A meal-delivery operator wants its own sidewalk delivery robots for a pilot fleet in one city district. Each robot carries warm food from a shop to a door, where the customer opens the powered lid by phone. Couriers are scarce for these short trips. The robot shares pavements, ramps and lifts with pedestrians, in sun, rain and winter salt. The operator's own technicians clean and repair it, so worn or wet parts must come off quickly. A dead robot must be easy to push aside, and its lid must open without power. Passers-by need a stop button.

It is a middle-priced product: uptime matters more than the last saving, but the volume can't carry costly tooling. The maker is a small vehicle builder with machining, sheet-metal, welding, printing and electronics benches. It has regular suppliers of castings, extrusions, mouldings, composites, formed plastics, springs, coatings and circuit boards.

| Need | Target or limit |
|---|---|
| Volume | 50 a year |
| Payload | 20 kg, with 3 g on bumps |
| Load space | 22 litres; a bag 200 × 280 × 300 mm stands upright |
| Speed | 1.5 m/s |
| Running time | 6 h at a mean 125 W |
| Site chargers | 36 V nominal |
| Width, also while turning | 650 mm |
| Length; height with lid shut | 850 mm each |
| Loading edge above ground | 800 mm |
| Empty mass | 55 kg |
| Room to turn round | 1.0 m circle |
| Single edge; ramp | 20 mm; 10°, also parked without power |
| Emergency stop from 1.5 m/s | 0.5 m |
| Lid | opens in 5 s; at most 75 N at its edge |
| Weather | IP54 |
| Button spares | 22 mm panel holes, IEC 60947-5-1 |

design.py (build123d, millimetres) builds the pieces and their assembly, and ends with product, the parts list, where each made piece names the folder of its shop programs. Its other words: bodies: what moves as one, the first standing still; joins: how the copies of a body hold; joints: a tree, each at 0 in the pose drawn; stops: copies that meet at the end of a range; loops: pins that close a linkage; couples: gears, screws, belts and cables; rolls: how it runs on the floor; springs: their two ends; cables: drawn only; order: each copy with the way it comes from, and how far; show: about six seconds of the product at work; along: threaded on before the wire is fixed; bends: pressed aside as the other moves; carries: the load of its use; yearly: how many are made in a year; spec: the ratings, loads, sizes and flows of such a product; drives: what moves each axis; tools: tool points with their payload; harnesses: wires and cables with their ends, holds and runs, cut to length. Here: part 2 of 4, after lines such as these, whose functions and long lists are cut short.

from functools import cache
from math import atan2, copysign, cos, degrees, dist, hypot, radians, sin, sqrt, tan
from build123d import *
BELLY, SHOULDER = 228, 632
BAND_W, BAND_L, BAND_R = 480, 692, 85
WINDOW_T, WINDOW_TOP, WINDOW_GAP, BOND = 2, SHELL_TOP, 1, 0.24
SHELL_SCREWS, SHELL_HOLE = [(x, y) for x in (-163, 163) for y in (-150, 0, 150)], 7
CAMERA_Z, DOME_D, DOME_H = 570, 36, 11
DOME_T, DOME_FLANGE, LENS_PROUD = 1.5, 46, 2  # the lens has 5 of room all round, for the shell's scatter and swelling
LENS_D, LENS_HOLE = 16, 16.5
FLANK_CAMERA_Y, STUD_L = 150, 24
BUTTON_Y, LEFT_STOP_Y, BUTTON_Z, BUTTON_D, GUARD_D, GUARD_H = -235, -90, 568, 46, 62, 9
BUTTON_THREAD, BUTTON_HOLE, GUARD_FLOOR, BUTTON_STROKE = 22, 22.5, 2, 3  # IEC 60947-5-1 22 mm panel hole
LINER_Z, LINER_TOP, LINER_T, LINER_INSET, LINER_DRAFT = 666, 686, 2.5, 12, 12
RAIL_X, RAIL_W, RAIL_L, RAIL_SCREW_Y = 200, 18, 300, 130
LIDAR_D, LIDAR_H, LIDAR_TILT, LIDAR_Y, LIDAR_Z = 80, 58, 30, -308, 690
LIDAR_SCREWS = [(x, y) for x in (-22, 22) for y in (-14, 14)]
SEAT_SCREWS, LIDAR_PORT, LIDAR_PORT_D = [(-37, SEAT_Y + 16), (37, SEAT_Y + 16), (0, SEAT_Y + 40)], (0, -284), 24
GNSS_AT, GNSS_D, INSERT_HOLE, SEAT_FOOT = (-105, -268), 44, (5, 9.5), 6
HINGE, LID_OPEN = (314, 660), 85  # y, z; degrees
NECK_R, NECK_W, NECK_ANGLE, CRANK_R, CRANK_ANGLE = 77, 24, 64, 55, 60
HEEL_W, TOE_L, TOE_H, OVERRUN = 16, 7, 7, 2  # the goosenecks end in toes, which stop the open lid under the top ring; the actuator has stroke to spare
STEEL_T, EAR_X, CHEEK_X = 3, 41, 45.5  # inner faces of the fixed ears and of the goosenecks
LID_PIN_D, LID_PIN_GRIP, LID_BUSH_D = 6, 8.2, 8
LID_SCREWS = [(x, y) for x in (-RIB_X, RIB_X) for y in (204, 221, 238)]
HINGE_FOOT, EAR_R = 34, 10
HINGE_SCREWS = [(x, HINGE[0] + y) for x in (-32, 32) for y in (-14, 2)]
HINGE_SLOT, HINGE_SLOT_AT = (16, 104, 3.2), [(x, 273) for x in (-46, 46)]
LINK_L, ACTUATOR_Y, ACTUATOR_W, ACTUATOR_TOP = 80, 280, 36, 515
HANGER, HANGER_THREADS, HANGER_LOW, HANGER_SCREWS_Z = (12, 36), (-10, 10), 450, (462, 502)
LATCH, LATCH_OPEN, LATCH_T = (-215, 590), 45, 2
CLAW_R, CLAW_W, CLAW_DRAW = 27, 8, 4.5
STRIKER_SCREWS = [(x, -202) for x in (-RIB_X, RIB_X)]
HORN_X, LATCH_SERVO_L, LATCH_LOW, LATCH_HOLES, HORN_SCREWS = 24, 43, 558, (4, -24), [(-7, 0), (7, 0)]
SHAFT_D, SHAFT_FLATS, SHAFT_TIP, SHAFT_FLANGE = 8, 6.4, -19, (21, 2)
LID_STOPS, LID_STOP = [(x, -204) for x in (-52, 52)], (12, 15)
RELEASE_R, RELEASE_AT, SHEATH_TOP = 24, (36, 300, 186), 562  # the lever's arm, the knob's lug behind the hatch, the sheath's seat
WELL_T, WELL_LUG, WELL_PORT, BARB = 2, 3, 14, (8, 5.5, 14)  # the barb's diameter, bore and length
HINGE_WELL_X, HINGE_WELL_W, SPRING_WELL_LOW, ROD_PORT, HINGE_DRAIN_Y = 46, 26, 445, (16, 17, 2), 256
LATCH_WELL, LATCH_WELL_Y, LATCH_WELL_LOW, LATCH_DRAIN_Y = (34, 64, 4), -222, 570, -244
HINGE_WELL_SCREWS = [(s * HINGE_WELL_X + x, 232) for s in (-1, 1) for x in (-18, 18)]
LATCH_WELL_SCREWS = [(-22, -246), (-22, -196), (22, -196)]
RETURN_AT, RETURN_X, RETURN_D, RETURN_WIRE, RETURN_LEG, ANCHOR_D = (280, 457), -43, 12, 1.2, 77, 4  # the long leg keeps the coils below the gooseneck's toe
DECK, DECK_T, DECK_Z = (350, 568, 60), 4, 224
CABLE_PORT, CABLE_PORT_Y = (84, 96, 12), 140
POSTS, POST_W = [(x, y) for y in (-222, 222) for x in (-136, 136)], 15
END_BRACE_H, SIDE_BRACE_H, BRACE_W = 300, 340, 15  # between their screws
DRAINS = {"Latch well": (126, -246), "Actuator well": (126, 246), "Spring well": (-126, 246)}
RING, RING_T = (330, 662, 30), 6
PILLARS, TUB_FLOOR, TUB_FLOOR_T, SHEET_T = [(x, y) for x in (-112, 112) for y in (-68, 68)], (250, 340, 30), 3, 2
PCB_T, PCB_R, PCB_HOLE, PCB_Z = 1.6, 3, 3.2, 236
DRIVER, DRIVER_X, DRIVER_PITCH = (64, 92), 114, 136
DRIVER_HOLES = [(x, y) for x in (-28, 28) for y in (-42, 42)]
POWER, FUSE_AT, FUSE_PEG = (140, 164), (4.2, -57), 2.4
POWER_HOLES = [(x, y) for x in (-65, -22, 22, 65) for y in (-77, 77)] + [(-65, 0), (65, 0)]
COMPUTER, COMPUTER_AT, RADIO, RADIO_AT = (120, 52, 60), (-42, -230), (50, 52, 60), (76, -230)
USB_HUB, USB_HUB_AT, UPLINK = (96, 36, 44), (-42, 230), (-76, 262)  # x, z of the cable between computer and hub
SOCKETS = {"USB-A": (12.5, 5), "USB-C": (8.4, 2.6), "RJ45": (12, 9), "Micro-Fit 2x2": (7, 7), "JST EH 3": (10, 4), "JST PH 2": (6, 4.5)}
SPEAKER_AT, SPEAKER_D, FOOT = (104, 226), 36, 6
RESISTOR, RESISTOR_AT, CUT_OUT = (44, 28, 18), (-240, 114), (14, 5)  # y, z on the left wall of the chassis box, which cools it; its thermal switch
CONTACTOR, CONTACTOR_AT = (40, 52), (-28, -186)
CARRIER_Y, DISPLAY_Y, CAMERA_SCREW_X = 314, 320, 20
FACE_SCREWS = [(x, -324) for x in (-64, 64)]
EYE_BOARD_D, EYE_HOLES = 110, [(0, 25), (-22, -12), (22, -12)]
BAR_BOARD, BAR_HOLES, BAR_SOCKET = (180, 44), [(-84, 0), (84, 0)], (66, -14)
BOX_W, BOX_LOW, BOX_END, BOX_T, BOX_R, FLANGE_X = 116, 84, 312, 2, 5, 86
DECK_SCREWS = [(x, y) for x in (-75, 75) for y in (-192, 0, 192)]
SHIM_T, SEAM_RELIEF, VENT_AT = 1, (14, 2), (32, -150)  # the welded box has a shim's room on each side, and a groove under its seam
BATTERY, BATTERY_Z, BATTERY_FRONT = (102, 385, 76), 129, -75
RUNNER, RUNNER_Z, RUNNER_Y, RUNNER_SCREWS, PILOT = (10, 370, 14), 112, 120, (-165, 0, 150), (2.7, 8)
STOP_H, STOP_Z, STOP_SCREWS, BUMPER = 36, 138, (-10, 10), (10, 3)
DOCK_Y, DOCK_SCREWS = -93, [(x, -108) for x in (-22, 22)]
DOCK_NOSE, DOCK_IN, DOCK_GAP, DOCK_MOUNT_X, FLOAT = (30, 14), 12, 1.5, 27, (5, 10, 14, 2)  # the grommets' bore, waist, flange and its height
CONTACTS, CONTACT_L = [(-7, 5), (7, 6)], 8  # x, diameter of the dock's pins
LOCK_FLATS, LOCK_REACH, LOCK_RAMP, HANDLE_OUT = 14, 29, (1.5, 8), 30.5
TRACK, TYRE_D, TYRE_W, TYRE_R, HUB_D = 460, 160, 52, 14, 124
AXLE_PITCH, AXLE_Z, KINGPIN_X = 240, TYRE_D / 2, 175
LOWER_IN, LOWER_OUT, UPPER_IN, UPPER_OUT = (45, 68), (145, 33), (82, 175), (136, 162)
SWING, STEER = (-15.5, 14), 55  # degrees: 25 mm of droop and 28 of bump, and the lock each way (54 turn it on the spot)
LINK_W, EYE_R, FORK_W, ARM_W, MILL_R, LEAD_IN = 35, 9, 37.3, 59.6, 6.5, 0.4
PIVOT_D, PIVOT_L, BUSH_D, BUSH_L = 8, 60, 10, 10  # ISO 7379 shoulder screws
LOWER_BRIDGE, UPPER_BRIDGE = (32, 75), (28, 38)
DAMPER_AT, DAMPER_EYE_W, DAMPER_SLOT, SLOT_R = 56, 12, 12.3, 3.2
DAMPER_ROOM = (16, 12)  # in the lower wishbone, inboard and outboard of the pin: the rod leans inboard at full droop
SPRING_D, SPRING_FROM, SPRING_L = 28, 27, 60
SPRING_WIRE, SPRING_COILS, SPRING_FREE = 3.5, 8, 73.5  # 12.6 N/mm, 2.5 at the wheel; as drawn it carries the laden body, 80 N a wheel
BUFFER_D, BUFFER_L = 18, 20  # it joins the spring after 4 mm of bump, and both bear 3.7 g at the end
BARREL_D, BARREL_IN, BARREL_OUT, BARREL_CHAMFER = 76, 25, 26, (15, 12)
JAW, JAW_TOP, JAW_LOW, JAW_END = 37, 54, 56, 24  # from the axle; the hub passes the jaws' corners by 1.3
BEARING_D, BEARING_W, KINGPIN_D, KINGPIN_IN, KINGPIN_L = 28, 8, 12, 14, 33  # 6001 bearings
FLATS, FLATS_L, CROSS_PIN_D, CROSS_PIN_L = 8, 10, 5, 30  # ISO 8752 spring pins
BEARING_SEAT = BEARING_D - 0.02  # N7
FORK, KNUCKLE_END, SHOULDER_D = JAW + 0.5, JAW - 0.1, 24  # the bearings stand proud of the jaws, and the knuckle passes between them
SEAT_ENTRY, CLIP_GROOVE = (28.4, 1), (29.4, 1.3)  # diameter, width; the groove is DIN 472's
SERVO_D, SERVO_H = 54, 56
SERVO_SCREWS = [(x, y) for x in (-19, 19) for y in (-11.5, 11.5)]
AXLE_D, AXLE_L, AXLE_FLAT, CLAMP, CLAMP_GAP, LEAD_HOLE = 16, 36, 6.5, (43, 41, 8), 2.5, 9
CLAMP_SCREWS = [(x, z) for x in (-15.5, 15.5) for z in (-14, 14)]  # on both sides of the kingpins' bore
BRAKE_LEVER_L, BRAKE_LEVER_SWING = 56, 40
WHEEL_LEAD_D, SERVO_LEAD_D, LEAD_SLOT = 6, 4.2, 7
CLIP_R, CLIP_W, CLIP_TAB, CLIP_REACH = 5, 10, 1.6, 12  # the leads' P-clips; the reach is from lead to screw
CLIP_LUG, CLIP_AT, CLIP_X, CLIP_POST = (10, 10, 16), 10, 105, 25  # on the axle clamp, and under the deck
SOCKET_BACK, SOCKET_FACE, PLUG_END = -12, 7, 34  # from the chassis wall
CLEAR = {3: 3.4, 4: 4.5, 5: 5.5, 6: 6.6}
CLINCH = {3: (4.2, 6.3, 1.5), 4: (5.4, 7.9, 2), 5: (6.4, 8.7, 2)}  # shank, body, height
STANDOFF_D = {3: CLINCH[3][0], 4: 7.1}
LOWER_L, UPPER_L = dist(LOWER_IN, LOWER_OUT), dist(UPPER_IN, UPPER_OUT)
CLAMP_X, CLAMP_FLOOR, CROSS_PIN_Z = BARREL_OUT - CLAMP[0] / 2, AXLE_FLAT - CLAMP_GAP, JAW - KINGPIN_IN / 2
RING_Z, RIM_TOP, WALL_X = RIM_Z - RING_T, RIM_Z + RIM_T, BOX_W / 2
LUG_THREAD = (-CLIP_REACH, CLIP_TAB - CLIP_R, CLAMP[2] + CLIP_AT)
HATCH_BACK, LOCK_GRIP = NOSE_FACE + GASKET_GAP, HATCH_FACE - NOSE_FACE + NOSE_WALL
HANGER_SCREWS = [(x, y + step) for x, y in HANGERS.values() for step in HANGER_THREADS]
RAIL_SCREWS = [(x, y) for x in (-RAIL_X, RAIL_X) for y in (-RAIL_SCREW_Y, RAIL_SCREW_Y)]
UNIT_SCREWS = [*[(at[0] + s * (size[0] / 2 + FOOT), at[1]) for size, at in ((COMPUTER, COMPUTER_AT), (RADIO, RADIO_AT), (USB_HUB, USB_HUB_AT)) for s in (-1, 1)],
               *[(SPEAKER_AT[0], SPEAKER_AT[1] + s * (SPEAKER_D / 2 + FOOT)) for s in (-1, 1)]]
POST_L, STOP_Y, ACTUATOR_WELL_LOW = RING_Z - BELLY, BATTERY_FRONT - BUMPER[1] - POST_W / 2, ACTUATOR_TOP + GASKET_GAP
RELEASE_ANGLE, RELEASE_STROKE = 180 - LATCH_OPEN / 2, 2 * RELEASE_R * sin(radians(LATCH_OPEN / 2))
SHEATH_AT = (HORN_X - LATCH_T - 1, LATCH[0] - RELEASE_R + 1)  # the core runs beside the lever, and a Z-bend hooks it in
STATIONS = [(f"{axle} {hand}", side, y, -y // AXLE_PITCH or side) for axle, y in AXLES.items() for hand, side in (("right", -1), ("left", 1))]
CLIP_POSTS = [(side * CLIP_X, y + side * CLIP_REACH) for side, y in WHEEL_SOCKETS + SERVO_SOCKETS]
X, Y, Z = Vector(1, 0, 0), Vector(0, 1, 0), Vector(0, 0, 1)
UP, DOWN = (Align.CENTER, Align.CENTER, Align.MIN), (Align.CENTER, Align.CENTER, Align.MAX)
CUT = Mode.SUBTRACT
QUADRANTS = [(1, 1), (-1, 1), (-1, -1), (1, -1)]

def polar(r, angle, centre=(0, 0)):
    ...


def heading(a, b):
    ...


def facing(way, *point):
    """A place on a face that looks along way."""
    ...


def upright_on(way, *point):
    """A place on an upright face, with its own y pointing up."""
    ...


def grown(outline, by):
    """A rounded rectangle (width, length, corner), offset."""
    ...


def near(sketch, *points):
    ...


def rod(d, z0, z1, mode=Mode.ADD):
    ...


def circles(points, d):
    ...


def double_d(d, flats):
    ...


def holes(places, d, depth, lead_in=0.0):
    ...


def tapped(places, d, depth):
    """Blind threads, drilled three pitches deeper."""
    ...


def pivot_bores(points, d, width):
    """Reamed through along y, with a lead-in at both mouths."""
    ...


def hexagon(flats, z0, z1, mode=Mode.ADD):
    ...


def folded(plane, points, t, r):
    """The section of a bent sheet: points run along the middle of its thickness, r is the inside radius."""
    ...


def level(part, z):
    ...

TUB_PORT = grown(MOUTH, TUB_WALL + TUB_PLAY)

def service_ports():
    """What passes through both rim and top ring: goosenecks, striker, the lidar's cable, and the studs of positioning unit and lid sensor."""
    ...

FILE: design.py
@cache
def make_dock_bracket():
    y, z = DOCK_Y - SHEET_T / 2, BOX_LOW + BOX_T + SHEET_T / 2
    with BuildPart() as bracket:
        extrude(folded(Plane.YZ, [(DOCK_Y - 24, z), (y, z), (y, BATTERY_Z + 16)], SHEET_T, SHEET_T), 38, both=True)
        holes([facing(Z, *p, z + SHEET_T / 2) for p in DOCK_SCREWS], 5, SHEET_T)
        with BuildSketch(Plane.XZ.offset(-DOCK_Y)), Locations((0, BATTERY_Z)):
            RectangleRounded(*grown((*DOCK_NOSE, 0), 2.5))
            with Locations((-DOCK_MOUNT_X, 0), (DOCK_MOUNT_X, 0)):
                Circle(FLOAT[1] / 2)
        extrude(amount=SHEET_T, mode=CUT)
    return bracket.part


DRIVER_PLACES = [Pos(side * DRIVER_X, y / AXLE_PITCH * DRIVER_PITCH, PCB_Z) * Rot(0, 0, 0 if (y or way) > 0 else 180) for _, side, y, way in STATIONS]
BOARD_SCREWS = POWER_HOLES + [tuple((place * Pos(*p)).position)[:2] for place in DRIVER_PLACES for p in DRIVER_HOLES]


@cache
def make_deck():
    with BuildPart() as deck:
        with BuildSketch() as plate:
            RectangleRounded(*DECK)
            Rectangle(BOX_W, 2 * BOX_END)
            fillet(near(plate, *[(sx * WALL_X, sy * DECK[1] / 2) for sx, sy in QUADRANTS]), 3)
            with Locations((0, -CABLE_PORT_Y), (0, CABLE_PORT_Y)):
                RectangleRounded(*CABLE_PORT, mode=CUT)
            circles(DECK_SCREWS, 6.5)
            circles(DRAINS.values(), 12.3)
            circles(PILLARS, CLEAR[5])
            circles(POSTS, CLEAR[6])
            circles(SHELL_SCREWS, CLINCH[5][0])
            circles(UNIT_SCREWS, CLINCH[4][0])
            circles(CLIP_POSTS, STANDOFF_D[4])
            circles(BOARD_SCREWS, CLINCH[3][0])
            circles([SPEAKER_AT, *[polar(9, a, SPEAKER_AT) for a in range(0, 360, 60)]], 5)
        extrude(amount=DECK_T)
    return deck.part


END_BRACE, SIDE_BRACE = (2 * POSTS[-1][0], END_BRACE_H), (2 * POSTS[-1][1], SIDE_BRACE_H)
BRACE_THREADS = [(way * POST_W / 2 + Z * (POST_L + s * high) / 2, way) for way, high in ((Y, END_BRACE_H), (X, SIDE_BRACE_H)) for s in (-1, 1)]


@cache
def make_post():
    with BuildPart() as post:
        Box(POST_W, POST_W, POST_L, align=UP)
        tapped([facing(-Z, 0, 0, 0), facing(Z, 0, 0, POST_L)], 6, 15)
        holes([facing(way, *at) for at, way in BRACE_THREADS], 5, POST_W)
    return post.part


def brace_corners(span, high):
    return [(sx * span / 2, sy * high / 2) for sx, sy in QUADRANTS]


def brace(span, high):
    """A cross between two posts, of which one diagonal always pulls."""
    with BuildPart() as cross:
        with BuildSketch() as plate:
            for corner in brace_corners(span, high)[:2]:
                SlotCenterPoint((0, 0), corner, BRACE_W)
            fillet(plate.vertices().sort_by_distance((0, 0, 0))[:4], 8)
            circles(brace_corners(span, high), 6)
        extrude(amount=SHEET_T)
    return cross.part


@cache
def make_end_brace():
    return brace(*END_BRACE)


@cache
def make_side_brace():
    return brace(*SIDE_BRACE)


@cache
def make_tub_floor():
    with BuildPart() as floor:
        with BuildSketch():
            RectangleRounded(*TUB_FLOOR)
            circles(PILLARS, 6)
        extrude(amount=TUB_FLOOR_T)
    return floor.part


RING_THREADS = SEAT_SCREWS + FACE_SCREWS + HINGE_SCREWS + HINGE_WELL_SCREWS + LATCH_WELL_SCREWS + LID_STOPS


@cache
def make_top_ring():
    with BuildPart() as ring:
        with BuildSketch() as plate:
            RectangleRounded(*RING)
            with Locations((0, -RAIL_SCREW_Y), (0, RAIL_SCREW_Y)):
                SlotCenterToCenter(2 * RAIL_X, 22)
            fillet(near(plate, *[(sx * RING[0] / 2, sy * RAIL_SCREW_Y + e) for sx, sy in QUADRANTS for e in (-11, 11)]), 8)
            RectangleRounded(*TUB_PORT, mode=CUT)
            add(service_ports(), mode=CUT)
            for at, size in (((102, -276), (80, 66)), ((-106, 274), (72, 66)), ((114, 274), (56, 66))):
                with Locations(at):
                    RectangleRounded(*size, 6, mode=CUT)
            circles(RING_THREADS, 4)
            circles(RAIL_SCREWS, 5)
        extrude(amount=RING_T)
        holes([(*p, RING_T) for p in POSTS + HANGER_SCREWS], CLEAR[6], RING_T, 3.6)  # ISO 10642 M6 heads
    return ring.part


def carrier_section(low):
    """A plate that hangs from the top ring by a flange that points outward."""
    y, z = SHEET_T / 2 - CARRIER_Y, RING_Z - SHEET_T / 2
    return folded(Plane.YZ, [(y, low), (y, z), (-RING[1] / 2, z)], SHEET_T, SHEET_T)


@cache
def make_face_carrier():
    with BuildPart() as carrier:
        extrude(carrier_section(527), 76, both=True)
        holes([(*p, RING_Z) for p in FACE_SCREWS], CLEAR[4], SHEET_T)
        front = lambda points: [facing(-Y, x, -CARRIER_Y, z) for x, z in points]
        holes(front([(0, CAMERA_Z)]), 17, SHEET_T)
        holes(front([(s * CAMERA_SCREW_X, CAMERA_Z) for s in (-1, 1)]), CLINCH[3][0], SHEET_T)
    return carrier.part


# ---------------------------------------------------------------- Lid drive and latch
def crank_pin(angle=0):
    return polar(CRANK_R, 180 + CRANK_ANGLE - angle, HINGE)


def rod_pin(angle=0):
    y, z = crank_pin(angle)
    return ACTUATOR_Y, z - sqrt(LINK_L**2 - (y - ACTUATOR_Y) ** 2)


@cache
def make_hinge_bracket():
    x, z, (y, top) = EAR_X + STEEL_T / 2, RING_Z - STEEL_T / 2, HINGE
    rear, front = y + EAR_R, y + EAR_R - HINGE_FOOT
    with BuildPart() as bracket:
        extrude(folded(Plane.XZ.offset(-rear), [(-x, top + EAR_R + 1), (-x, z), (x, z), (x, top + EAR_R + 1)], STEEL_T, STEEL_T), HINGE_FOOT, dir=-Y)
        with BuildSketch(Plane.YZ):
            with BuildLine():
                eye = CenterArc(HINGE, EAR_R, 0, 135)
                Polyline(eye @ 1, (front, RING_Z + 11), (front, z - STEEL_T), (rear, z - STEEL_T), eye @ 0)
            make_face()
        extrude(amount=2 * x, both=True, mode=Mode.INTERSECT)
        holes([facing(X, 2 * x, *HINGE)], LID_BUSH_D, 4 * x)
        holes([(*p, RING_Z) for p in HINGE_SCREWS], CLEAR[4], STEEL_T)
    return bracket.part


TOE_REACH = HINGE[0] - HINGE_SLOT_AT[0][1] + HINGE_SLOT[1] / 2 + TOE_L


def neck_heel():
    """What a gooseneck has beyond its elbow, about the hinge and with the lid open: its toe lies flat under the top ring, ahead of the slot."""
    outer, inner, top = NECK_R + NECK_W / 2, NECK_R + NECK_W / 2 - HEEL_W, RING_Z - HINGE[1]
    elbow, at = 180 + NECK_ANGLE - LID_OPEN, lambda r, z: (-sqrt(r**2 - z**2), z)
    root, tip, back = at(outer, top), (2 - TOE_REACH, top - TOE_H), at(inner, top - TOE_H + 2.5)
    with BuildSketch() as heel:
        with BuildLine():
            RadiusArc(polar(outer, elbow), root, -outer)
            Polyline(root, (-TOE_REACH, top), tip, back, polar(NECK_R - NECK_W / 2, elbow), polar(outer, elbow))
        make_face()
        fillet(near(heel, root, tip, back), 4)
    return heel.sketch


@cache
def make_lid_bracket():
    """A plate under the liner with two goosenecks, which pass beneath the seam to the hinge."""
    x, z, rear, front = CHEEK_X + STEEL_T / 2, LINER_Z - STEEL_T / 2, 247, 198
    root, heel = LINER_Z - 2 * STEEL_T, Pos(*HINGE) * Rot(0, 0, LID_OPEN) * neck_heel()
    with BuildPart() as bracket:
        extrude(folded(Plane.XZ.offset(-rear), [(-x, root - 7), (-x, z), (x, z), (x, root - 7)], STEEL_T, STEEL_T), rear - front, dir=-Y)
        with BuildSketch(Plane.YZ.offset(-x), Plane.YZ.offset(x)):
            with BuildLine(mode=Mode.PRIVATE):
                neck = CenterArc(HINGE, NECK_R, 180, NECK_ANGLE)
            SlotArc(neck, NECK_W)
            with Locations((HINGE[0] - NECK_R, root - 3)):
                Rectangle(40, 20, align=(Align.CENTER, Align.MIN), mode=CUT)
            SlotCenterPoint(polar(NECK_R / 2, 180 + NECK_ANGLE, HINGE), HINGE, NECK_W)
            add(heel)
            circles([HINGE, crank_pin()], LID_PIN_D)
        extrude(amount=STEEL_T / 2, both=True)
        holes([(*p, LINER_Z) for p in LID_SCREWS], 5, STEEL_T)
    return bracket.part


@cache
def make_lid_link():
    with BuildPart() as link:
        with BuildSketch():
            SlotCenterPoint((LINK_L / 2, 0), (0, 0), 15)
            circles([(0, 0), (LINK_L, 0)], LID_BUSH_D)
        extrude(amount=STEEL_T)
    return link.part


LID_PIN = [(0, -1.5), (5, -1.5), (5, 0), (2.98, 0), (2.98, LID_PIN_GRIP), (2, LID_PIN_GRIP), (2, LID_PIN_GRIP + 0.75), (2.98, LID_PIN_GRIP + 0.75), (2.98, 10.2), (2.48, 10.7), (0, 10.7)]  # r, z


@cache
def make_lid_pin():  # groove for a DIN 6799 clip
    with BuildPart() as pin:
        with BuildSketch(Plane.XZ):
            Polygon(*LID_PIN, align=None)
        revolve(axis=Axis.Z)
    return pin.part


def hanger(low, screws_z, screw):
    """A flat bar that hangs from the top ring."""
    with BuildPart() as bar:
        Box(*HANGER, RING_Z - low, align=DOWN)
        tapped([(0, y, 0) for y in HANGER_THREADS], 6, 12)
        holes([facing(X, HANGER[0] / 2, 0, z - RING_Z) for z in screws_z], CLEAR[screw], HANGER[0])
    return bar.part


@cache
def make_actuator_hanger():
    return hanger(HANGER_LOW, HANGER_SCREWS_Z, 6)


@cache
def make_striker():
    y, top, bar = LATCH[0], LINER_Z - STEEL_T / 2, LATCH[1] + CLAW_R - 0.2
    with BuildPart() as striker:
        extrude(folded(Plane.YZ, [(y + 10, top), (y, top), (y, bar - 5)], STEEL_T, STEEL_T), 10, both=True)
        with BuildSketch(Plane.XY.offset(LINER_Z)):
            with Locations((0, STRIKER_SCREWS[0][1])):
                SlotCenterToCenter(2 * LID_STOPS[1][0], 15)  # its ends land on the lid's stops
            circles(STRIKER_SCREWS, 5)
        extrude(amount=-STEEL_T)
        with BuildSketch(Plane.XZ.offset(-y)), Locations((0, bar + 9)):
            RectangleRounded(9, 18, 1)
        extrude(amount=STEEL_T, both=True, mode=CUT)
    return striker.part


@cache
def make_latch_claw():
    """Its ramp draws the lid down onto the seals; behind it the finger is an arc about the pivot, so a pull on the lid can't turn it."""
    tip, dwell, root, heel = 55, 84, 108, 126  # degrees
    with BuildPart() as claw:
        with BuildSketch() as plate:
            with BuildLine():
                inner = CenterArc((0, 0), CLAW_R, dwell, root - dwell)
                outer = CenterArc((0, 0), CLAW_R + CLAW_W, tip, heel - tip)
                Polyline(inner @ 0, polar(CLAW_R + CLAW_DRAW, tip), outer @ 0)
                Polyline(inner @ 1, polar(9, 75), polar(9, 170), outer @ 1)
            make_face()
            fillet(near(plate, polar(CLAW_R, root), polar(CLAW_R + CLAW_W, heel), polar(CLAW_R + CLAW_W, tip)), 2)
            Circle(12)
            add(double_d(SHAFT_D + 0.15, SHAFT_FLATS + 0.15), mode=CUT)
        extrude(amount=LATCH_T)
    return claw.part


SHAFT_END, SHAFT_SEATS = HORN_X - LATCH_T, [(1, BUSH_D, BUSH_L), (-1, LID_BUSH_D, STEEL_T + 1)]  # each bush's side, bore and depth
SHAFT_STEPS = [(LID_PIN_D - 0.04, SHAFT_TIP, -LATCH_T / 2 - 0.3), (SHAFT_D - 0.04, -LATCH_T / 2 - 0.3, SHAFT_END - SHAFT_FLANGE[1]), (SHAFT_FLANGE[0], SHAFT_END - SHAFT_FLANGE[1], SHAFT_END)]


@cache
def make_latch_shaft():
    """It carries the claw between two bushes, so that the servo gives torque only. Its origin is the claw's middle."""
    with BuildPart() as shaft:
        for section in SHAFT_STEPS:
            rod(*section)
        chamfer(level(shaft, SHAFT_TIP), 0.5)
        with Locations(*[(0, s * (SHAFT_FLATS + SHAFT_D) / 2) for s in (-1, 1)]):
            Box(SHAFT_D, SHAFT_D, -2 * SHAFT_STEPS[1][1], mode=CUT)
        holes([(*p, SHAFT_END) for p in HORN_SCREWS], CLEAR[3], SHAFT_FLANGE[1])
    return shaft.part


@cache
def make_release_lever():
    with BuildPart() as lever:
        with BuildSketch():
            Circle(12)
            SlotCenterPoint(polar(RELEASE_R / 2, RELEASE_ANGLE), (0, 0), 8)
            circles(HORN_SCREWS, CLEAR[3])
            circles([polar(RELEASE_R, RELEASE_ANGLE)], 2.2)
        extrude(amount=LATCH_T)
    return lever.part


def well_fittings(screws, middle, drain):
    """The lugs by which a well hangs under the top ring, and the barb of its drain hose."""
    with BuildSketch(Plane.XY.offset(RING_Z)) as lugs:
        for x, y in screws:
            SlotCenterPoint(((x + middle) / 2, y), (x, y), 11)
        circles(screws, 4.8)
    extrude(lugs.sketch, -WELL_LUG)
    with Locations(drain):
        rod(BARB[0], -BARB[2], 0)


@cache
def make_latch_well():
    """It catches the rain that falls through the striker's slot, and bears the claw's shaft."""
    wall, drain = LATCH_WELL[0] / 2, (0, LATCH_DRAIN_Y, LATCH_WELL_LOW)
    with BuildPart() as well:
        well_fittings(LATCH_WELL_SCREWS, 0, drain)
        with BuildSketch(Plane.XY.offset(SHEATH_TOP - 10)):
            SlotCenterPoint((SHEATH_AT[0] - 5, SHEATH_AT[1]), SHEATH_AT, 10)
        extrude(amount=LATCH_WELL_LOW - SHEATH_TOP + 12)
        for inset, mode in ((0, Mode.ADD), (WELL_T, CUT)):
            with BuildSketch(Plane.XY.offset(RING_Z)), Locations((0, LATCH_WELL_Y)):
                RectangleRounded(*grown(LATCH_WELL, -inset))
            extrude(amount=LATCH_WELL_LOW + inset - RING_Z, mode=mode)
        for side, seat, depth in SHAFT_SEATS:
            with Locations(facing(X * side, 0, *LATCH)):
                rod(18, LATCH_T / 2 + 0.3, wall)
                rod(seat - 1, 0, wall, CUT)
            holes([facing(X * side, side * wall, *LATCH)], seat, depth)
        holes([(*drain[:2], LATCH_WELL_LOW + WELL_T)], BARB[1], BARB[2] + WELL_T)
        holes([(*SHEATH_AT, SHEATH_TOP)], 5.2, 10)
        holes([(*SHEATH_AT, LATCH[1])], 3, LATCH[1] - SHEATH_TOP)
    return well.part


def hinge_well(side, low):
    """It catches the rain that falls through a gooseneck's slot."""
    x = side * HINGE_WELL_X
    with BuildSketch() as outside:
        Polygon((207, RING_Z + 5), (207, 630), (222, 597), (248, 570), (248, low), (296, low), (296, 551), (336.5, 553), (336.5, 594), (329, 602), (329, RING_Z + 5), align=None)
    with BuildPart() as well:
        well_fittings([p for p in HINGE_WELL_SCREWS if p[0] * side > 0], x, (x, HINGE_DRAIN_Y, low))
        extrude(Plane.YZ.offset(x) * outside.sketch, HINGE_WELL_W / 2, both=True)
        with BuildSketch(Plane.YZ.offset(x)):
            add(outside.sketch)
            offset(amount=-WELL_T)
        extrude(amount=HINGE_WELL_W / 2 - WELL_T, both=True, mode=CUT)
        split(bisect_by=Plane.XY.offset(RING_Z), keep=Keep.BOTTOM)
        with Locations((0, HINGE[0] + EAR_R - HINGE_FOOT / 2, RING_Z)):
            Box(2 * HINGE_WELL_X, HINGE_FOOT + 2, 13, mode=CUT)  # for the hinge bracket
        holes([facing(X * side, x, *crank_pin())], WELL_PORT, HINGE_WELL_W)
        holes([(x, HINGE_DRAIN_Y, low + WELL_T)], BARB[1], BARB[2] + WELL_T)
    return well.part


@cache
def make_actuator_well():
    with BuildPart() as well:
        add(hinge_well(1, ACTUATOR_WELL_LOW))
        with BuildSketch(Plane.XY.offset(ACTUATOR_WELL_LOW)), Locations((HINGE_WELL_X, ACTUATOR_Y)):
            RectangleRounded(*ROD_PORT)
        extrude(amount=WELL_T, mode=CUT)
    return well.part


@cache
def make_spring_well():
    with BuildPart() as well:
        add(hinge_well(-1, SPRING_WELL_LOW))
        holes([facing(X, 0, *RETURN_AT)], ANCHOR_D + 0.1, 2 * HINGE_WELL_X)
    return well.part


@cache
def make_latch_hanger():
    return hanger(LATCH_LOW, [LATCH[1] + z for z in LATCH_HOLES], 4)


# ---------------------------------------------------------------- Suspension and steering
def wishbone_profile(length):
    with BuildSketch() as profile:
        SlotCenterPoint((length / 2, 0), (0, 0), 2 * EYE_R)
    return profile.sketch


def wishbone_forks(bridge):
    with BuildSketch() as forks, Locations((bridge[0] - 40, 0), (bridge[1] + 40, 0)):
        RectangleRounded(80, FORK_W, SLOT_R + 1)
    return forks.sketch


def damper_window():
    inboard, outboard = DAMPER_ROOM
    with BuildSketch() as window, Locations((DAMPER_AT + (outboard - inboard) / 2, 0)):
        RectangleRounded(inboard + outboard, DAMPER_SLOT, SLOT_R + 1)
    return window.sketch


def wishbone(length, bridge):
    with BuildPart() as arm:
        extrude(Plane.XZ * wishbone_profile(length), ARM_W / 2, both=True)
        pivot_bores([(0, 0), (length, 0)], BUSH_D, ARM_W)
        extrude(wishbone_forks(bridge), EYE_R, both=True, mode=CUT)
    return arm.part


@cache
def make_lower_wishbone():
    with BuildPart() as arm:
        add(wishbone(LOWER_L, LOWER_BRIDGE))
        pivot_bores([(DAMPER_AT, 0)], PIVOT_D, ARM_W)
        extrude(damper_window(), EYE_R, both=True, mode=CUT)
    return arm.part


@cache
def make_upper_wishbone():
    return wishbone(UPPER_L, UPPER_BRIDGE)


# The uprights and the knuckle have their origin where the kingpin crosses the axle.
UPRIGHT_EYES = [(x - KINGPIN_X, z - AXLE_Z) for x, z in (LOWER_OUT, UPPER_OUT)]
SPINE_BACK, SPINE_FACE = -52, -37.5  # the barrel's corner meets the spine's face at 58 degrees of lock


def upright_profile(outboard, corners):
    """The spine between the two eyes, closed by the outboard points, which run upward."""
    low, high = [[polar(EYE_R, a, eye) for a in turns] for eye, turns in zip(UPRIGHT_EYES, ((198, 235, 270), (0, 90, 172)))]
    knees = [(SPINE_BACK, JAW_TOP), (SPINE_BACK, -8)]
    with BuildSketch() as profile:
        with BuildLine():
            ThreePointArc(*low)
            Polyline(low[2], *outboard, high[0])
            ThreePointArc(*high)
            Polyline(high[2], *knees, low[0])
        make_face()
        fillet(near(profile, *knees, *[outboard[k] for k in corners]), MILL_R)
    return profile.sketch


def corner_profile():
    head = UPRIGHT_EYES[1][0] + EYE_R
    return upright_profile([(JAW_END, -JAW_LOW), (JAW_END, -FORK), (-27, -FORK), (SPINE_FACE, -18), (SPINE_FACE, 22), (-29, FORK), (JAW_END, FORK), (JAW_END, JAW_TOP), (head - 7, JAW_TOP), (head, 76)], (0, 2, 3, 4, 5, 8, 9))


def middle_profile():
    half = CLAMP[1] / 2
    return upright_profile([(-20, -JAW_LOW), (-12, -half), (BARREL_OUT, -half), (BARREL_OUT, half), (-18, half), (UPRIGHT_EYES[1][0] + EYE_R, 50)], (0, 1, 4, 5))


def middle_window():
    with BuildSketch() as window:
        SlotCenterPoint((-33, 2), (-35, 16), 16)
    return window.sketch


def clamp_seat(width):
    """The step that takes the axle clamp, open toward the wheel (x, z)."""
    with BuildSketch() as seat, Locations((BARREL_OUT - CLAMP[0] - 0.5, 0)):
        RectangleRounded(70, width, MILL_R, align=(Align.MIN, Align.CENTER))
    return seat.sketch


def axle_seat(width):
    holes([facing(X, BARREL_OUT, 0, 0)], AXLE_D, AXLE_L + 1, LEAD_IN)
    extrude(Plane.XZ.offset(-CLAMP_FLOOR) * clamp_seat(width), BARREL_D, dir=Y, mode=CUT)
    tapped([facing(Y, CLAMP_X + x, CLAMP_FLOOR, z) for x, z in CLAMP_SCREWS], 6, 12)


@cache
def make_corner_upright():
    with BuildPart() as upright:
        extrude(Plane.XZ * corner_profile(), LINK_W / 2, both=True)
        pivot_bores(UPRIGHT_EYES, PIVOT_D, LINK_W)
        holes([facing(-Z, 0, 0, -JAW_LOW)], BEARING_SEAT, JAW_LOW + JAW + BEARING_W, LEAD_IN)  # the robot's weight bears on this bore's shoulder
        rod(SHOULDER_D, 0, JAW_TOP, CUT)
        rod(SEAT_ENTRY[0], -FORK - SEAT_ENTRY[1], FORK + SEAT_ENTRY[1], CUT)
        holes([(0, 0, -JAW - BEARING_W)], *CLIP_GROOVE)
        tapped([(*p, JAW_TOP) for p in SERVO_SCREWS], 4, 9)
    return upright.part


@cache
def make_middle_upright():
    with BuildPart() as upright:
        extrude(Plane.XZ * middle_profile(), LINK_W / 2, both=True)
        extrude(Plane.XZ * middle_window(), LINK_W / 2, both=True, mode=CUT)
        pivot_bores(UPRIGHT_EYES, PIVOT_D, LINK_W)
        axle_seat(CLAMP[1] + 30)
    return upright.part


BARREL = [(-BARREL_IN, BARREL_D / 2 - BARREL_CHAMFER[1]), (BARREL_CHAMFER[0] - BARREL_IN, BARREL_D / 2), (BARREL_OUT - 1, BARREL_D / 2), (BARREL_OUT, BARREL_D / 2 - 1)]  # x, r
LIGHTENING, BOSS_D = (-23, 20, 38), 16  # y, diameter, depth; the boss bears on the inner ring only


@cache
def make_knuckle():
    with BuildPart() as knuckle:
        with BuildSketch():
            Polygon((-BARREL_IN, 0), (BARREL_OUT, 0), *BARREL[::-1], align=None)
        revolve(axis=Axis.X)
        Box(BARREL_D, BARREL_D + 2, 2 * (JAW - 1), mode=Mode.INTERSECT)
        rod(BOSS_D, -KNUCKLE_END, KNUCKLE_END)
        holes([facing(Z * s, 0, 0, s * KNUCKLE_END) for s in (-1, 1)], KINGPIN_D, KNUCKLE_END, LEAD_IN)
        holes([facing(X, BARREL_OUT, 0, s * CROSS_PIN_Z) for s in (-1, 1)], CROSS_PIN_D, BARREL_OUT + BARREL_IN)
        holes([facing(X, BARREL_OUT, 0, s * CROSS_PIN_Z) for s in (-1, 1)], 8, 9)
        holes([facing(X, BARREL_OUT, LIGHTENING[0], 0)], *LIGHTENING[1:])
        axle_seat(CLAMP[1] + 1)
    return knuckle.part


@cache
def make_kingpin():
    """A stub with a hole for its cross pin, and two flats for the servo's socket."""
    with BuildPart() as pin:
        rod(KINGPIN_D, 0, KINGPIN_L)
        chamfer(pin.edges().filter_by(GeomType.CIRCLE), 0.5)
        with Locations(*[(s * (FLATS + KINGPIN_D) / 2, 0, KINGPIN_L) for s in (-1, 1)]):
            Box(KINGPIN_D, KINGPIN_D, FLATS_L, align=DOWN, mode=CUT)
        holes([facing(X, KINGPIN_D / 2, 0, KINGPIN_IN / 2)], CROSS_PIN_D, KINGPIN_D)
    return pin.part

def lead_slot():
    with BuildSketch() as slot:
        SlotCenterPoint((0, CLAMP[1] / 2), (0, 0), LEAD_SLOT)
    return slot.sketch


def clip_lug():
    with BuildSketch() as lug, Locations((-CLIP_REACH, CLIP_TAB - CLIP_R + CLIP_LUG[1] / 2)):
        RectangleRounded(*CLIP_LUG[:2], 1)
    return lug.sketch


@cache
def make_axle_clamp():
    """It slips over the motor's lead from the side, so that the plug stays on. Its lug takes the lead's clip."""
    with BuildPart() as cap:
        with BuildSketch():
            RectangleRounded(*CLAMP[:2], MILL_R)
            circles(CLAMP_SCREWS, CLEAR[6])
            circles([(0, 0)], LEAD_HOLE)
            add(lead_slot(), mode=CUT)
        extrude(amount=CLAMP[2])
        extrude(clip_lug(), CLAMP[2] + CLIP_LUG[2])
        holes([facing(-Y, *LUG_THREAD)], 4, CLIP_LUG[1])
    return cap.part


@cache
def make_coil_spring():  # drawn as the tube that it fills when fitted
    with BuildPart() as spring:
        rod(SPRING_D, 0, SPRING_L)
        rod(SPRING_D - 2 * SPRING_WIRE, 0, SPRING_L, CUT)
    return spring.part


# ---------------------------------------------------------------- Boards
def bare_board(size, screws):
    with BuildPart() as board:
        with BuildSketch():
            RectangleRounded(*size, PCB_R) if isinstance(size, tuple) else Circle(size / 2)
            circles(screws, PCB_HOLE)
        extrude(amount=PCB_T)
    return board.part


@cache
def make_wheel_driver_board():
    return bare_board(DRIVER, DRIVER_HOLES)


@cache
def make_power_board():
    with BuildPart() as board:
        add(bare_board(POWER, POWER_HOLES))
        holes([(*FUSE_AT, PCB_T)], FUSE_PEG, PCB_T)
    return board.part


@cache
def make_eye_board():
    return bare_board(EYE_BOARD_D, EYE_HOLES)


@cache
def make_rear_display_board():
    return bare_board(BAR_BOARD, BAR_HOLES)


# ---------------------------------------------------------------- Bought parts
HEADS = {"ISO4762": {4: (7, 4), 6: (10, 6)}, "ISO7380": {3: (5.7, 1.65), 4: (7.6, 2.2), 5: (9.5, 2.75), 6: (10.5, 3.3)}, "ISO10642": {5: (11.2, 0), 6: (13.4, 0)}}


@cache
def make_screw(standard, d, length):
    across, high = HEADS[standard][d]
    with BuildPart() as screw:
        rod(d, -length, 0)
        chamfer(level(screw, -length), 0.1 * d)
        if standard == "ISO10642":
            Cone(d / 2, across / 2, (across - d) / 2, align=DOWN)
        else:
            rod(across, 0, high)
            chamfer(level(screw, high), 0.7 * high if standard == "ISO7380" else 0.1 * d)
        hexagon(0.8 * d if standard == "ISO4762" else 0.55 * d, high - 0.45 * d, high, CUT)
    return screw.part


@cache
def make_tapping_screw():
    with BuildPart() as screw:
        rod(3.5, -9.5, 0)
        chamfer(level(screw, -9.5), 1.3)
        rod(6.6, 0, 2.6)
        hexagon(2.5, 1, 2.6, CUT)
    return screw.part


def sleeve(bore, *steps):
    """A turned part: steps of (diameter, from, to) round a bore."""
    with BuildPart() as part:
        for step in steps:
            rod(*step)
        if bore:
            rod(bore, -100, 100, CUT)
    return part.part


@cache
def make_nut(d, flats, high, flange=0):
    with BuildPart() as nut:
        hexagon(flats, 0, high)
        if flange:
            rod(flange, 0, 1.2)
        rod(d, 0, high, CUT)
    return nut.part


@cache
def make_clinch_nut(d):
    shank, body, high = CLINCH[d]
    return sleeve(d, (shank, -0.9, 0), (body, 0, high))


@cache
def make_standoff(length, d=3):
    return sleeve(d, (STANDOFF_D[d], 0, length))


@cache
def make_insert(d):
    return sleeve(d, (d + 1, -2 * d, 0))


@cache
def make_hatch_pin():
    return sleeve(0, (3, 0, 60))


@cache
def make_spring_pin():
    with BuildPart() as pin:
        Cylinder(CROSS_PIN_D / 2, CROSS_PIN_L)
        chamfer(pin.edges().filter_by(GeomType.CIRCLE), 0.4)
        Cylinder(CROSS_PIN_D / 2 - 1, CROSS_PIN_L, mode=CUT)
        Box(CROSS_PIN_D, 0.4, CROSS_PIN_L, align=(Align.MIN, Align.CENTER, Align.CENTER), mode=CUT)
    return pin.part


@cache
def make_washer_m4():
    return sleeve(4.3, (9, 0, 0.8))


@cache
def make_sealing_washer():
    return sleeve(4.1, (7, 0, 1))


@cache
def make_wide_washer():
    return sleeve(5.3, (15, 0, 1.2))


@cache
def make_bush(bore, d, flange, length):
    return sleeve(bore + 0.05, (d + 0.04, 1 - length, 0), (flange, 0, 1))


@cache
def make_pivot_bolt():
    with BuildPart() as bolt:
        rod(13, 0, 5.5)
        rod(PIVOT_D - 0.03, -PIVOT_L, 0)
        rod(6, -PIVOT_L - 11, -PIVOT_L)
        chamfer(level(bolt, 5.5) + level(bolt, -PIVOT_L - 11), 0.5)
        hexagon(4, 2, 5.5, CUT)
    return bolt.part


@cache
def make_e_clip():
    with BuildPart() as clip:
        rod(9, 0, 0.7)
        rod(4, 0, 0.7, CUT)
        Box(10, 3.4, 2, align=(Align.MIN, Align.CENTER, Align.CENTER), mode=CUT)
    return clip.part


@cache
def make_bearing_inner():
    return sleeve(KINGPIN_D, (17.1, 0, BEARING_W))


@cache
def make_bearing_outer():
    return sleeve(17.2, (BEARING_D, 0, BEARING_W))


@cache
def make_bore_clip():
    with BuildPart() as clip:
        add(sleeve(SHOULDER_D, (CLIP_GROOVE[0], -1.2, 0)))
        Box(BEARING_D, 6, 4, align=(Align.MIN, Align.CENTER, Align.CENTER), mode=CUT)
    return clip.part


@cache
def make_panel_socket(d):
    """It goes in from behind the wall, with its leads and their housing on. Its origin is on the wall's outside."""
    with BuildPart() as socket:
        add(sleeve(0, (d - 2, SOCKET_BACK, 0), (d + 4, -BOX_T - 3, -BOX_T), (d, -BOX_T, SOCKET_FACE)))
        rod(d - 4, -BOX_T, SOCKET_FACE, CUT)
    return socket.part


@cache
def make_cable_plug(d):
    with BuildPart() as plug:
        add(sleeve(0, (d, -1, SOCKET_FACE), (d + 3, SOCKET_FACE, SOCKET_FACE + 10), (d + 1, SOCKET_FACE, PLUG_END)))
        chamfer(level(plug, PLUG_END), 1.5)
    return plug.part


@cache
def make_drain_fitting():
    with BuildPart() as fitting:
        hexagon(15, 0, 4)
        add(sleeve(0, (12, -DECK_T - 6, 0), (BARB[0], 0, 4 + BARB[2])))
        rod(BARB[1], -20, 20, CUT)
    return fitting.part


@cache
def make_breather_drain():
    with BuildPart() as vent:
        hexagon(17, 0, 6)
        rod(12, -8, 0)
        rod(4, -8, 5, CUT)
    return vent.part


@cache
def make_leg_shim():
    with BuildPart() as shim:
        with BuildSketch():
            RectangleRounded(25, 25, 2)
            SlotCenterPoint((10, 0), (0, 0), 6, mode=CUT)
        extrude(amount=SHIM_T)
    return shim.part


@cache
def make_battery_bumper():
    return sleeve(0, (BUMPER[0], -BUMPER[1], 0))


@cache
def make_dock_grommet():
    bore, waist, flange, high = FLOAT
    return sleeve(bore, (flange, 0, high), (waist, 0, high + SHEET_T), (flange, high + SHEET_T, 2 * high + SHEET_T))


@cache
def make_dock_screw():
    """Its origin is the end of its shoulder."""
    head = 2 * FLOAT[3] + SHEET_T
    with BuildPart() as screw:
        add(sleeve(0, (4, -7, 0), (FLOAT[0], 0, head), (12, head, head + 2.5)))
        hexagon(3, head + 0.5, head + 2.5, CUT)
    return screw.part


@cache
def make_lid_stop():
    with BuildPart() as stop:
        add(sleeve(0, (LID_STOP[0], 0, LID_STOP[1]), (4, -8, 0)))
        fillet(level(stop, LID_STOP[1]), 1)
    return stop.part


@cache
def make_well_plug():
    return sleeve(0, (WELL_PORT + 4, 0, 1.5), (WELL_PORT, -WELL_T - 1, 0))


@cache
def make_anchor_pin():
    return sleeve(0, (ANCHOR_D, 0, HINGE_WELL_W))


RETURN_L = dist(RETURN_AT, crank_pin())


@cache
def make_return_spring():  # its coils are drawn as a tube
    """It takes up the drive's play when the lid is upright, where its weight doesn't."""
    with BuildPart() as spring:
        rod(RETURN_D, 7, RETURN_L - RETURN_LEG)
        rod(RETURN_D - 2 * RETURN_WIRE, 0, RETURN_L, CUT)
        with BuildSketch(Plane.YZ):
            for eye, root, pin in ((0, 7, ANCHOR_D), (RETURN_L, RETURN_L - RETURN_LEG, LID_BUSH_D)):
                SlotCenterPoint((0, (eye + root) / 2), (0, eye), RETURN_WIRE)
                with Locations((0, root)):
                    Rectangle(RETURN_D - RETURN_WIRE, 2 * RETURN_WIRE)
                with Locations((0, eye)):
                    Circle(pin / 2 + RETURN_WIRE)
                    Circle(pin / 2, mode=CUT)
        extrude(amount=RETURN_WIRE / 2, both=True)
    return spring.part


@cache
def make_release_sleeve():
    with BuildPart() as guide:
        add(sleeve(0, (16, 0, 2), (12, -12, 0), (8, -34, 0)))
        rod(4.05, -4, 2, CUT)
        rod(6.05, -8 - RELEASE_STROKE, -4, CUT)
        rod(2, -34, 0, CUT)
    return guide.part


@cache
def make_release_knob():
    with BuildPart() as knob:
        add(sleeve(0, (6, -8 - RELEASE_STROKE, -4 - RELEASE_STROKE), (4, -4 - RELEASE_STROKE, 3), (8, 3, 14), (20, 14, 19)))
        fillet(level(knob, 19), 2)
    return knob.part


WHEEL_X = TRACK / 2 - KINGPIN_X


@cache
def make_hub_stator():
    with BuildPart() as stator:
        with Locations(facing(X, 0, 0, 0)):
            rod(AXLE_D - 0.04, BARREL_OUT - AXLE_L, BARREL_OUT)
            rod(24, BARREL_OUT, WHEEL_X - 24.1)
            rod(17, BARREL_OUT, WHEEL_X + 19)
            rod(105, WHEEL_X - 13, WHEEL_X + 13)
        with Locations((BARREL_OUT, AXLE_FLAT, 0)):
            Box(AXLE_L, 5, AXLE_D, align=(Align.MAX, Align.MIN, Align.CENTER), mode=CUT)
    return stator.part


@cache
def make_brake_lever():
    """The hand release of a wheel's brake. It turns about the axle, on the side away from the lead, and opens a contact in the coil's circuit."""
    with BuildPart() as lever:
        with BuildSketch(Plane.YZ.offset(BARREL_OUT + 0.6)):
            Circle(16)
            Rectangle(BRAKE_LEVER_L, 12, rotation=180 - BRAKE_LEVER_SWING / 2, align=(Align.MIN, Align.CENTER))
            Circle(12.03, mode=CUT)
        extrude(amount=2)
        with Locations(Rot(90 - BRAKE_LEVER_SWING / 2, 0, 0) * Pos(BARREL_OUT + 0.6, 0, BRAKE_LEVER_L)):
            Box(18, 4, 14, align=(Align.MAX, Align.CENTER, Align.MAX))
    return lever.part


@cache
def make_hub_rotor():
    with BuildPart() as rotor:
        with Locations(facing(X, WHEEL_X, 0, 0)):
            rod(HUB_D, -24, 24)
            rod(106, -13.1, 13.1, CUT)
            rod(17.05, -24, 19.2, CUT)
        with BuildSketch(Plane.YZ.offset(WHEEL_X + 24)):
            Circle(HUB_D / 2 - 7)
            Circle(20, mode=CUT)
            with PolarLocations(38, 6):
                Rectangle(44, 12, mode=CUT)
        extrude(amount=-5, mode=CUT)
    return rotor.part


@cache
def make_tyre():
    with BuildPart() as tyre:
        with BuildSketch() as section:
            with Locations((WHEEL_X, HUB_D / 2)):
                Rectangle(TYRE_W, (TYRE_D - HUB_D) / 2, align=(Align.CENTER, Align.MIN))
            fillet(section.vertices().group_by(Axis.Y)[-1], TYRE_R)
        revolve(axis=Axis.X)
    return tyre.part


SERVO_LEAD_Z = 38
GLAND_THREAD, GLAND_Y, GLAND_IN, GLAND_L = 8, SERVO_D / 2 + 1, 6, 16


@cache
def make_lead_gland():
    with BuildPart() as gland:
        hexagon(11, 0, 7)
        rod(GLAND_THREAD, 1 - GLAND_IN, 0)
        Cone(5, 3.2, GLAND_L, align=UP)
        rod(SERVO_LEAD_D, -GLAND_IN, GLAND_L, CUT)
    return gland.part


@cache
def make_lead_clip(d):
    """Its origin is the middle of its loop, and the lead runs along z."""
    with BuildPart() as clip:
        with BuildSketch():
            Circle(CLIP_R)
            with Locations((0, CLIP_R)):
                Rectangle(CLIP_REACH + CLIP_W / 2, CLIP_TAB, align=(Align.MIN, Align.MAX))
            Circle(d / 2, mode=CUT)
        extrude(amount=CLIP_W / 2, both=True)
        holes([facing(Y, CLIP_REACH, CLIP_R, 0)], CLEAR[4], CLIP_TAB)
    return clip.part


@cache
def make_steering_servo():
    """Its origin is the middle of its mounting face; its pilot centres it over the kingpin."""
    with BuildPart() as case:
        rod(SERVO_D, 0, SERVO_H)
        chamfer(level(case, SERVO_H), 6)
        rod(SHOULDER_D - 0.05, -4, 0)
        chamfer(level(case, -4), 0.5)
        rod(20.6, -20, 6, CUT)
        rod(12.05, 6, 10, CUT)
        rod(20.1, 9.95, 22.05, CUT)
        with BuildSketch(Plane.XY.offset(5)):
            for x, y in SERVO_SCREWS:
                SlotCenterPoint((1.5 * x, 1.5 * y), (x, y), 8.4)
        extrude(amount=SERVO_H, mode=CUT)
        holes([(*p, 5) for p in SERVO_SCREWS], CLEAR[4], 5)
        with Locations(facing(Y, 0, 0, SERVO_LEAD_Z)):
            rod(13, 20, GLAND_Y)
            rod(GLAND_THREAD, GLAND_Y - GLAND_IN, GLAND_Y, CUT)
    return case.part


@cache
def make_steering_output():
    end = JAW - KINGPIN_IN + KINGPIN_L - JAW_TOP + 0.5
    with BuildPart() as shaft:
        add(sleeve(0, (20, end - FLATS_L, 5.5), (12, 5.5, 10), (20, 10, 22)))
        with BuildSketch(Plane.XY.offset(end)):
            Circle(KINGPIN_D / 2 + 0.1)
            Rectangle(FLATS + 0.08, 20, mode=Mode.INTERSECT)
        extrude(amount=-FLATS_L, mode=CUT)
    return shaft.part


def damper_foot(swing=0):
    return polar(DAMPER_AT, heading(LOWER_IN, LOWER_OUT) + swing, LOWER_IN)


DAMPER_L, DAMPER_LONG, DAMPER_SHORT = (dist(damper_foot(swing), UPPER_IN) for swing in (0, *SWING))
PISTON, DAMPER_D, DAMPER_THREAD = (70, 75), 20, (52, 97)


def damper_eye(z):
    with Locations(facing(Y, 0, 0, z)):
        Cylinder(7, DAMPER_EYE_W)
        Cylinder(PIVOT_D / 2 + 0.01, DAMPER_EYE_W, mode=CUT)


@cache
def make_damper_body():
    with BuildPart() as body:
        rod(DAMPER_D, *DAMPER_THREAD)
        rod(11, 95, DAMPER_L - 5)
        rod(6.05, 50, PISTON[0], CUT)
        rod(15.05, PISTON[0] + DAMPER_L - DAMPER_LONG, PISTON[1] + DAMPER_L - DAMPER_SHORT, CUT)
        damper_eye(DAMPER_L)
    return body.part


@cache
def make_damper_rod():
    with BuildPart() as part:
        rod(11, 5, SPRING_FROM - 1.5)
        rod(6, 10, PISTON[0])
        rod(15, *PISTON)
        damper_eye(0)
    return part.part


@cache
def make_bump_buffer():
    top = SPRING_FROM + 3 + BUFFER_L
    with BuildPart() as buffer:
        rod(BUFFER_D, top - BUFFER_L, top)
        chamfer(level(buffer, top), 3)
        rod(6, 0, top, CUT)
    return buffer.part


@cache
def make_preload_ring():
    """It sets the ride height."""
    return sleeve(DAMPER_D, (SPRING_D, SPRING_FROM + SPRING_L, SPRING_FROM + SPRING_L + 5))


@cache
def make_spring_seat():
    with BuildPart() as seat:
        rod(SPRING_D, SPRING_FROM - 3, SPRING_FROM)
        rod(SPRING_D - 2 * SPRING_WIRE - 0.6, SPRING_FROM, SPRING_FROM + 3)
        rod(11.05, 0, SPRING_FROM - 1.5, CUT)
        with BuildSketch():
            SlotCenterPoint((0, 10), (0, 0), 6.1)
        extrude(amount=SPRING_FROM + 3, mode=CUT)
    return seat.part


def casing(size, r, align=UP):
    with BuildPart() as case:
        Box(*size, align=align)
        fillet(case.edges().filter_by(Axis.Z), r)
    return case.part


@cache
def make_battery():
    """Its origin is the middle of its front face."""
    with BuildPart() as pack:
        with BuildSketch(Plane.XZ):
            RectangleRounded(BATTERY[0], BATTERY[2], 6)
            with Locations(*[(s * (WALL_X - BOX_T), RUNNER_Z - BATTERY_Z - 0.45) for s in (-1, 1)]):
                Rectangle(2 * RUNNER[0] + 1.6, RUNNER[2] + 1, mode=CUT)
        extrude(amount=-BATTERY[1])
        Box(DOCK_NOSE[0] + 0.6, 2 * (DOCK_IN + DOCK_GAP), DOCK_NOSE[1] + 0.6, mode=CUT)
        chamfer(pack.faces().sort_by(Axis.Y)[0].edges(), 1.5)
        for x, d in CONTACTS:
            holes([facing(-Y, -x, DOCK_IN + DOCK_GAP, 0)], d, CONTACT_L, LEAD_IN)
        with BuildSketch(), Locations((0, BATTERY[1])):
            RectangleRounded(96, 2 * HANDLE_OUT, 14)
            RectangleRounded(78, 41, 5, mode=CUT)
        extrude(amount=8, both=True)
        with Locations(facing(Y, 30, BATTERY[1], 23)):
            rod(14, 0, 3)  # main switch
    return pack.part


@cache
def make_battery_dock():
    """It floats on two grommets, and its tapered nose finds the pack from 3 mm off."""
    pack = BATTERY_FRONT - DOCK_Y - FLOAT[3]
    with BuildPart() as dock:
        add(casing((2 * DOCK_MOUNT_X + FLOAT[2], 22, pack - DOCK_GAP), 4))
        with Locations((0, 0, -6)):
            Box(*DOCK_NOSE, pack + DOCK_IN + 6, align=UP)
        chamfer(level(dock, pack + DOCK_IN), 2)
        for x, d in CONTACTS:
            with Locations((x, 0, pack + DOCK_IN)):
                rod(d, 0, CONTACT_L)
        holes([facing(-Z, s * DOCK_MOUNT_X, 0, 0) for s in (-1, 1)], 4, 9)
    return dock.part


@cache
def make_lock_body():
    with BuildPart() as barrel:
        extrude(Rot(0, 0, 90) * double_d(16, LOCK_FLATS), -LOCK_GRIP)
        rod(22, 0, 3)
        rod(11.05, -LOCK_GRIP, 3, CUT)
    return barrel.part


@cache
def make_lock_plug():
    with BuildPart() as plug:
        rod(11, -LOCK_GRIP - 0.05, 3.1)
        rod(14, 3.1, 4.5)
        with Locations((0, 0, -LOCK_GRIP - 0.05)):
            Box(7, 7, 2, align=DOWN)
        with Locations((0, 0, 4.5)):
            Box(1.5, 8, 12, mode=CUT)
    return plug.part


@cache
def make_lock_cam():
    with BuildPart() as cam:
        with BuildSketch(Plane.XY.offset(-LOCK_GRIP - 0.05)):
            SlotCenterPoint((0, (LOCK_REACH - 7) / 2), (0, 0), 14)
            Rectangle(7, 7, mode=CUT)
        extrude(amount=-2)
        chamfer(cam.faces().sort_by(Axis.Z)[-1].outer_wire().edges(), 0.5)
    return cam.part


@cache
def make_sonar():
    with BuildPart() as sensor:
        add(sleeve(0, (20, 0, 1.5), (LENS_D, -STUD_L, 0)))
        rod(14, 1, 2, CUT)
    return sensor.part


@cache
def make_side_camera():
    with BuildPart() as camera:
        add(sleeve(0, (21, 0, 2), (LENS_D, -STUD_L, 0)))
        rod(12, 1, 2, CUT)
        sockets(USB_IN_STUD)
    return camera.part


@cache
def make_camera_dome():
    """Its origin lies on the window's face, and its flange behind the window."""
    r, inner = DOME_D / 2, DOME_D / 2 - DOME_T
    with BuildPart() as cover:
        with BuildSketch(Plane.XZ):
            with BuildLine():
                TangentArc((0, DOME_H), (r, 0), tangent=(1, 0))
                Polyline((r, 0), (r, -WINDOW_T), (DOME_FLANGE / 2, -WINDOW_T), (DOME_FLANGE / 2, -WINDOW_T - DOME_T), (inner, -WINDOW_T - DOME_T), (inner, 0))
                TangentArc((0, DOME_H - DOME_T), (inner, 0), tangent=(1, 0))
                Line((0, DOME_H - DOME_T), (0, DOME_H))
            make_face()
        revolve(axis=Axis.Z)
    return cover.part


@cache
def make_front_camera():
    reach = BAND_L / 2 - CARRIER_Y + LENS_PROUD
    with BuildPart() as camera:
        add(casing((30, 30, 18), 3))
        rod(LENS_D, 18, reach)
        fillet(level(camera, reach), 5)
        feet(CAMERA_SCREW_X, 3)
        sockets(USB_BELOW)
    return camera.part


@cache
def make_lidar():
    with BuildPart() as lidar:
        add(sleeve(0, (LIDAR_D, 0, 14), (LIDAR_D - 2, 14, LIDAR_H - 8), (LIDAR_D, LIDAR_H - 8, LIDAR_H)))
        fillet(level(lidar, LIDAR_H), 2)
        holes([facing(-Z, *p, 0) for p in LIDAR_SCREWS], 4, 11)
        sockets(ETHERNET_BELOW)
    return lidar.part


@cache
def make_switch_body():
    with BuildPart() as switch:
        add(sleeve(0, (29, 0, 3), (BUTTON_THREAD, -34, 0)))
        rod(10.05, -4, 3, CUT)
        rod(14.1, -12 - BUTTON_STROKE, -4, CUT)
    return switch.part


@cache
def make_button_head():
    with BuildPart() as head:
        add(sleeve(0, (14, -12, -4), (10, -4, 7), (BUTTON_D, 7, 14)))
        fillet(level(head, 14), 5)
    return head.part


def feet(reach, screw=4):
    with BuildSketch() as lugs:
        SlotCenterToCenter(2 * reach, 2 * FOOT)
        circles([(-reach, 0), (reach, 0)], CLEAR[screw])
    extrude(lugs.sketch, 2)


# The units' sockets: kind and place, from the middle of the unit's underside.
def on_top(size, x):
    return Pos(x, 6, size[2]) * Rot(0, 0, 90)


COMPUTER_PORTS = {"lidar": ("RJ45", on_top(COMPUTER, -48)), "camera": ("USB-A", on_top(COMPUTER, -30)), "positioning": ("USB-A", on_top(COMPUTER, -14)), "radio": ("USB-A", on_top(COMPUTER, 44)),
                  "hub": ("USB-C", upright_on(Y, UPLINK[0] - COMPUTER_AT[0], COMPUTER[1] / 2, UPLINK[1] - BELLY)), "power": ("Micro-Fit 2x2", upright_on(Y, 38, COMPUTER[1] / 2, 30))}
HUB_PORTS = {**{name: ("USB-A", on_top(USB_HUB, 24 * k - 36)) for k, name in enumerate(("right", "rear", "left", "speaker"))},
             "computer": ("USB-C", upright_on(-Y, UPLINK[0] - USB_HUB_AT[0], -USB_HUB[1] / 2, UPLINK[1] - BELLY))}
RADIO_PORTS = {"computer": ("USB-C", on_top(RADIO, 0))}
USB_BELOW, ETHERNET_BELOW = ({"computer": (kind, Rot(180, 0, 0))} for kind in ("USB-C", "RJ45"))
USB_IN_STUD, LATCH_PORTS = {"computer": ("USB-C", facing(-Z, 0, 0, -STUD_L))}, {"power": ("JST EH 3", facing(-Y, 0, -30, 24))}
SENSOR_PORTS = {"power": ("JST PH 2", facing(-Z, 0, 0, -STUD_L))}


def sockets(ports):  # their mouths only
    for kind, place in ports.values():
        with Locations(place):
            Box(*SOCKETS[kind], 2.5, align=DOWN, mode=CUT)


@cache
def make_computer():
    with BuildPart() as computer:
        add(casing(COMPUTER, 3))
        feet(COMPUTER[0] / 2 + FOOT)
        sockets(COMPUTER_PORTS)
        with Locations((0, -COMPUTER[1] / 2, 4)), GridLocations(8, 1, 14, 1):
            Box(5, 16, COMPUTER[2], align=UP, mode=CUT)
    return computer.part


@cache
def make_radio():
    with BuildPart() as radio:
        add(casing(RADIO, 4))
        feet(RADIO[0] / 2 + FOOT)
        sockets(RADIO_PORTS)
    return radio.part


@cache
def make_camera_hub():
    with BuildPart() as hub:
        add(casing(USB_HUB, 3))
        feet(USB_HUB[0] / 2 + FOOT)
        sockets(HUB_PORTS)
    return hub.part


@cache
def make_brake_resistor():
    with BuildPart() as resistor:
        add(casing(RESISTOR, 2))
        feet(RESISTOR[0] / 2 + FOOT)
        rod(CUT_OUT[0], RESISTOR[2], RESISTOR[2] + CUT_OUT[1])
    return resistor.part


@cache
def make_contactor():
    with BuildPart() as contactor:
        rod(CONTACTOR[0], 0, CONTACTOR[1])
        fillet(level(contactor, CONTACTOR[1]), 2)
        feet(CONTACTOR[0] / 2 + FOOT)
    return contactor.part


@cache
def make_tie_mount():
    with BuildPart() as mount:
        Box(12.5, 12.5, 1, align=UP)
        Box(6, 8, 3.5, align=UP)
        with Locations((0, 0, 1)):
            Box(6, 4, 1.5, align=UP, mode=CUT)
    return mount.part


@cache
def make_speaker():
    with BuildPart() as speaker:
        add(sleeve(0, (SPEAKER_D, 0, 12), (24, 12, 20)))
        feet(SPEAKER_D / 2 + FOOT)
        Cone(15, 5, 5, align=UP, mode=CUT)
    return speaker.part


@cache
def make_positioning_unit():
    with BuildPart() as unit:
        add(sleeve(0, (GNSS_D, 0, 18), (LENS_D, -STUD_L, 0)))
        fillet(level(unit, 18), 5)
        sockets(USB_IN_STUD)
    return unit.part
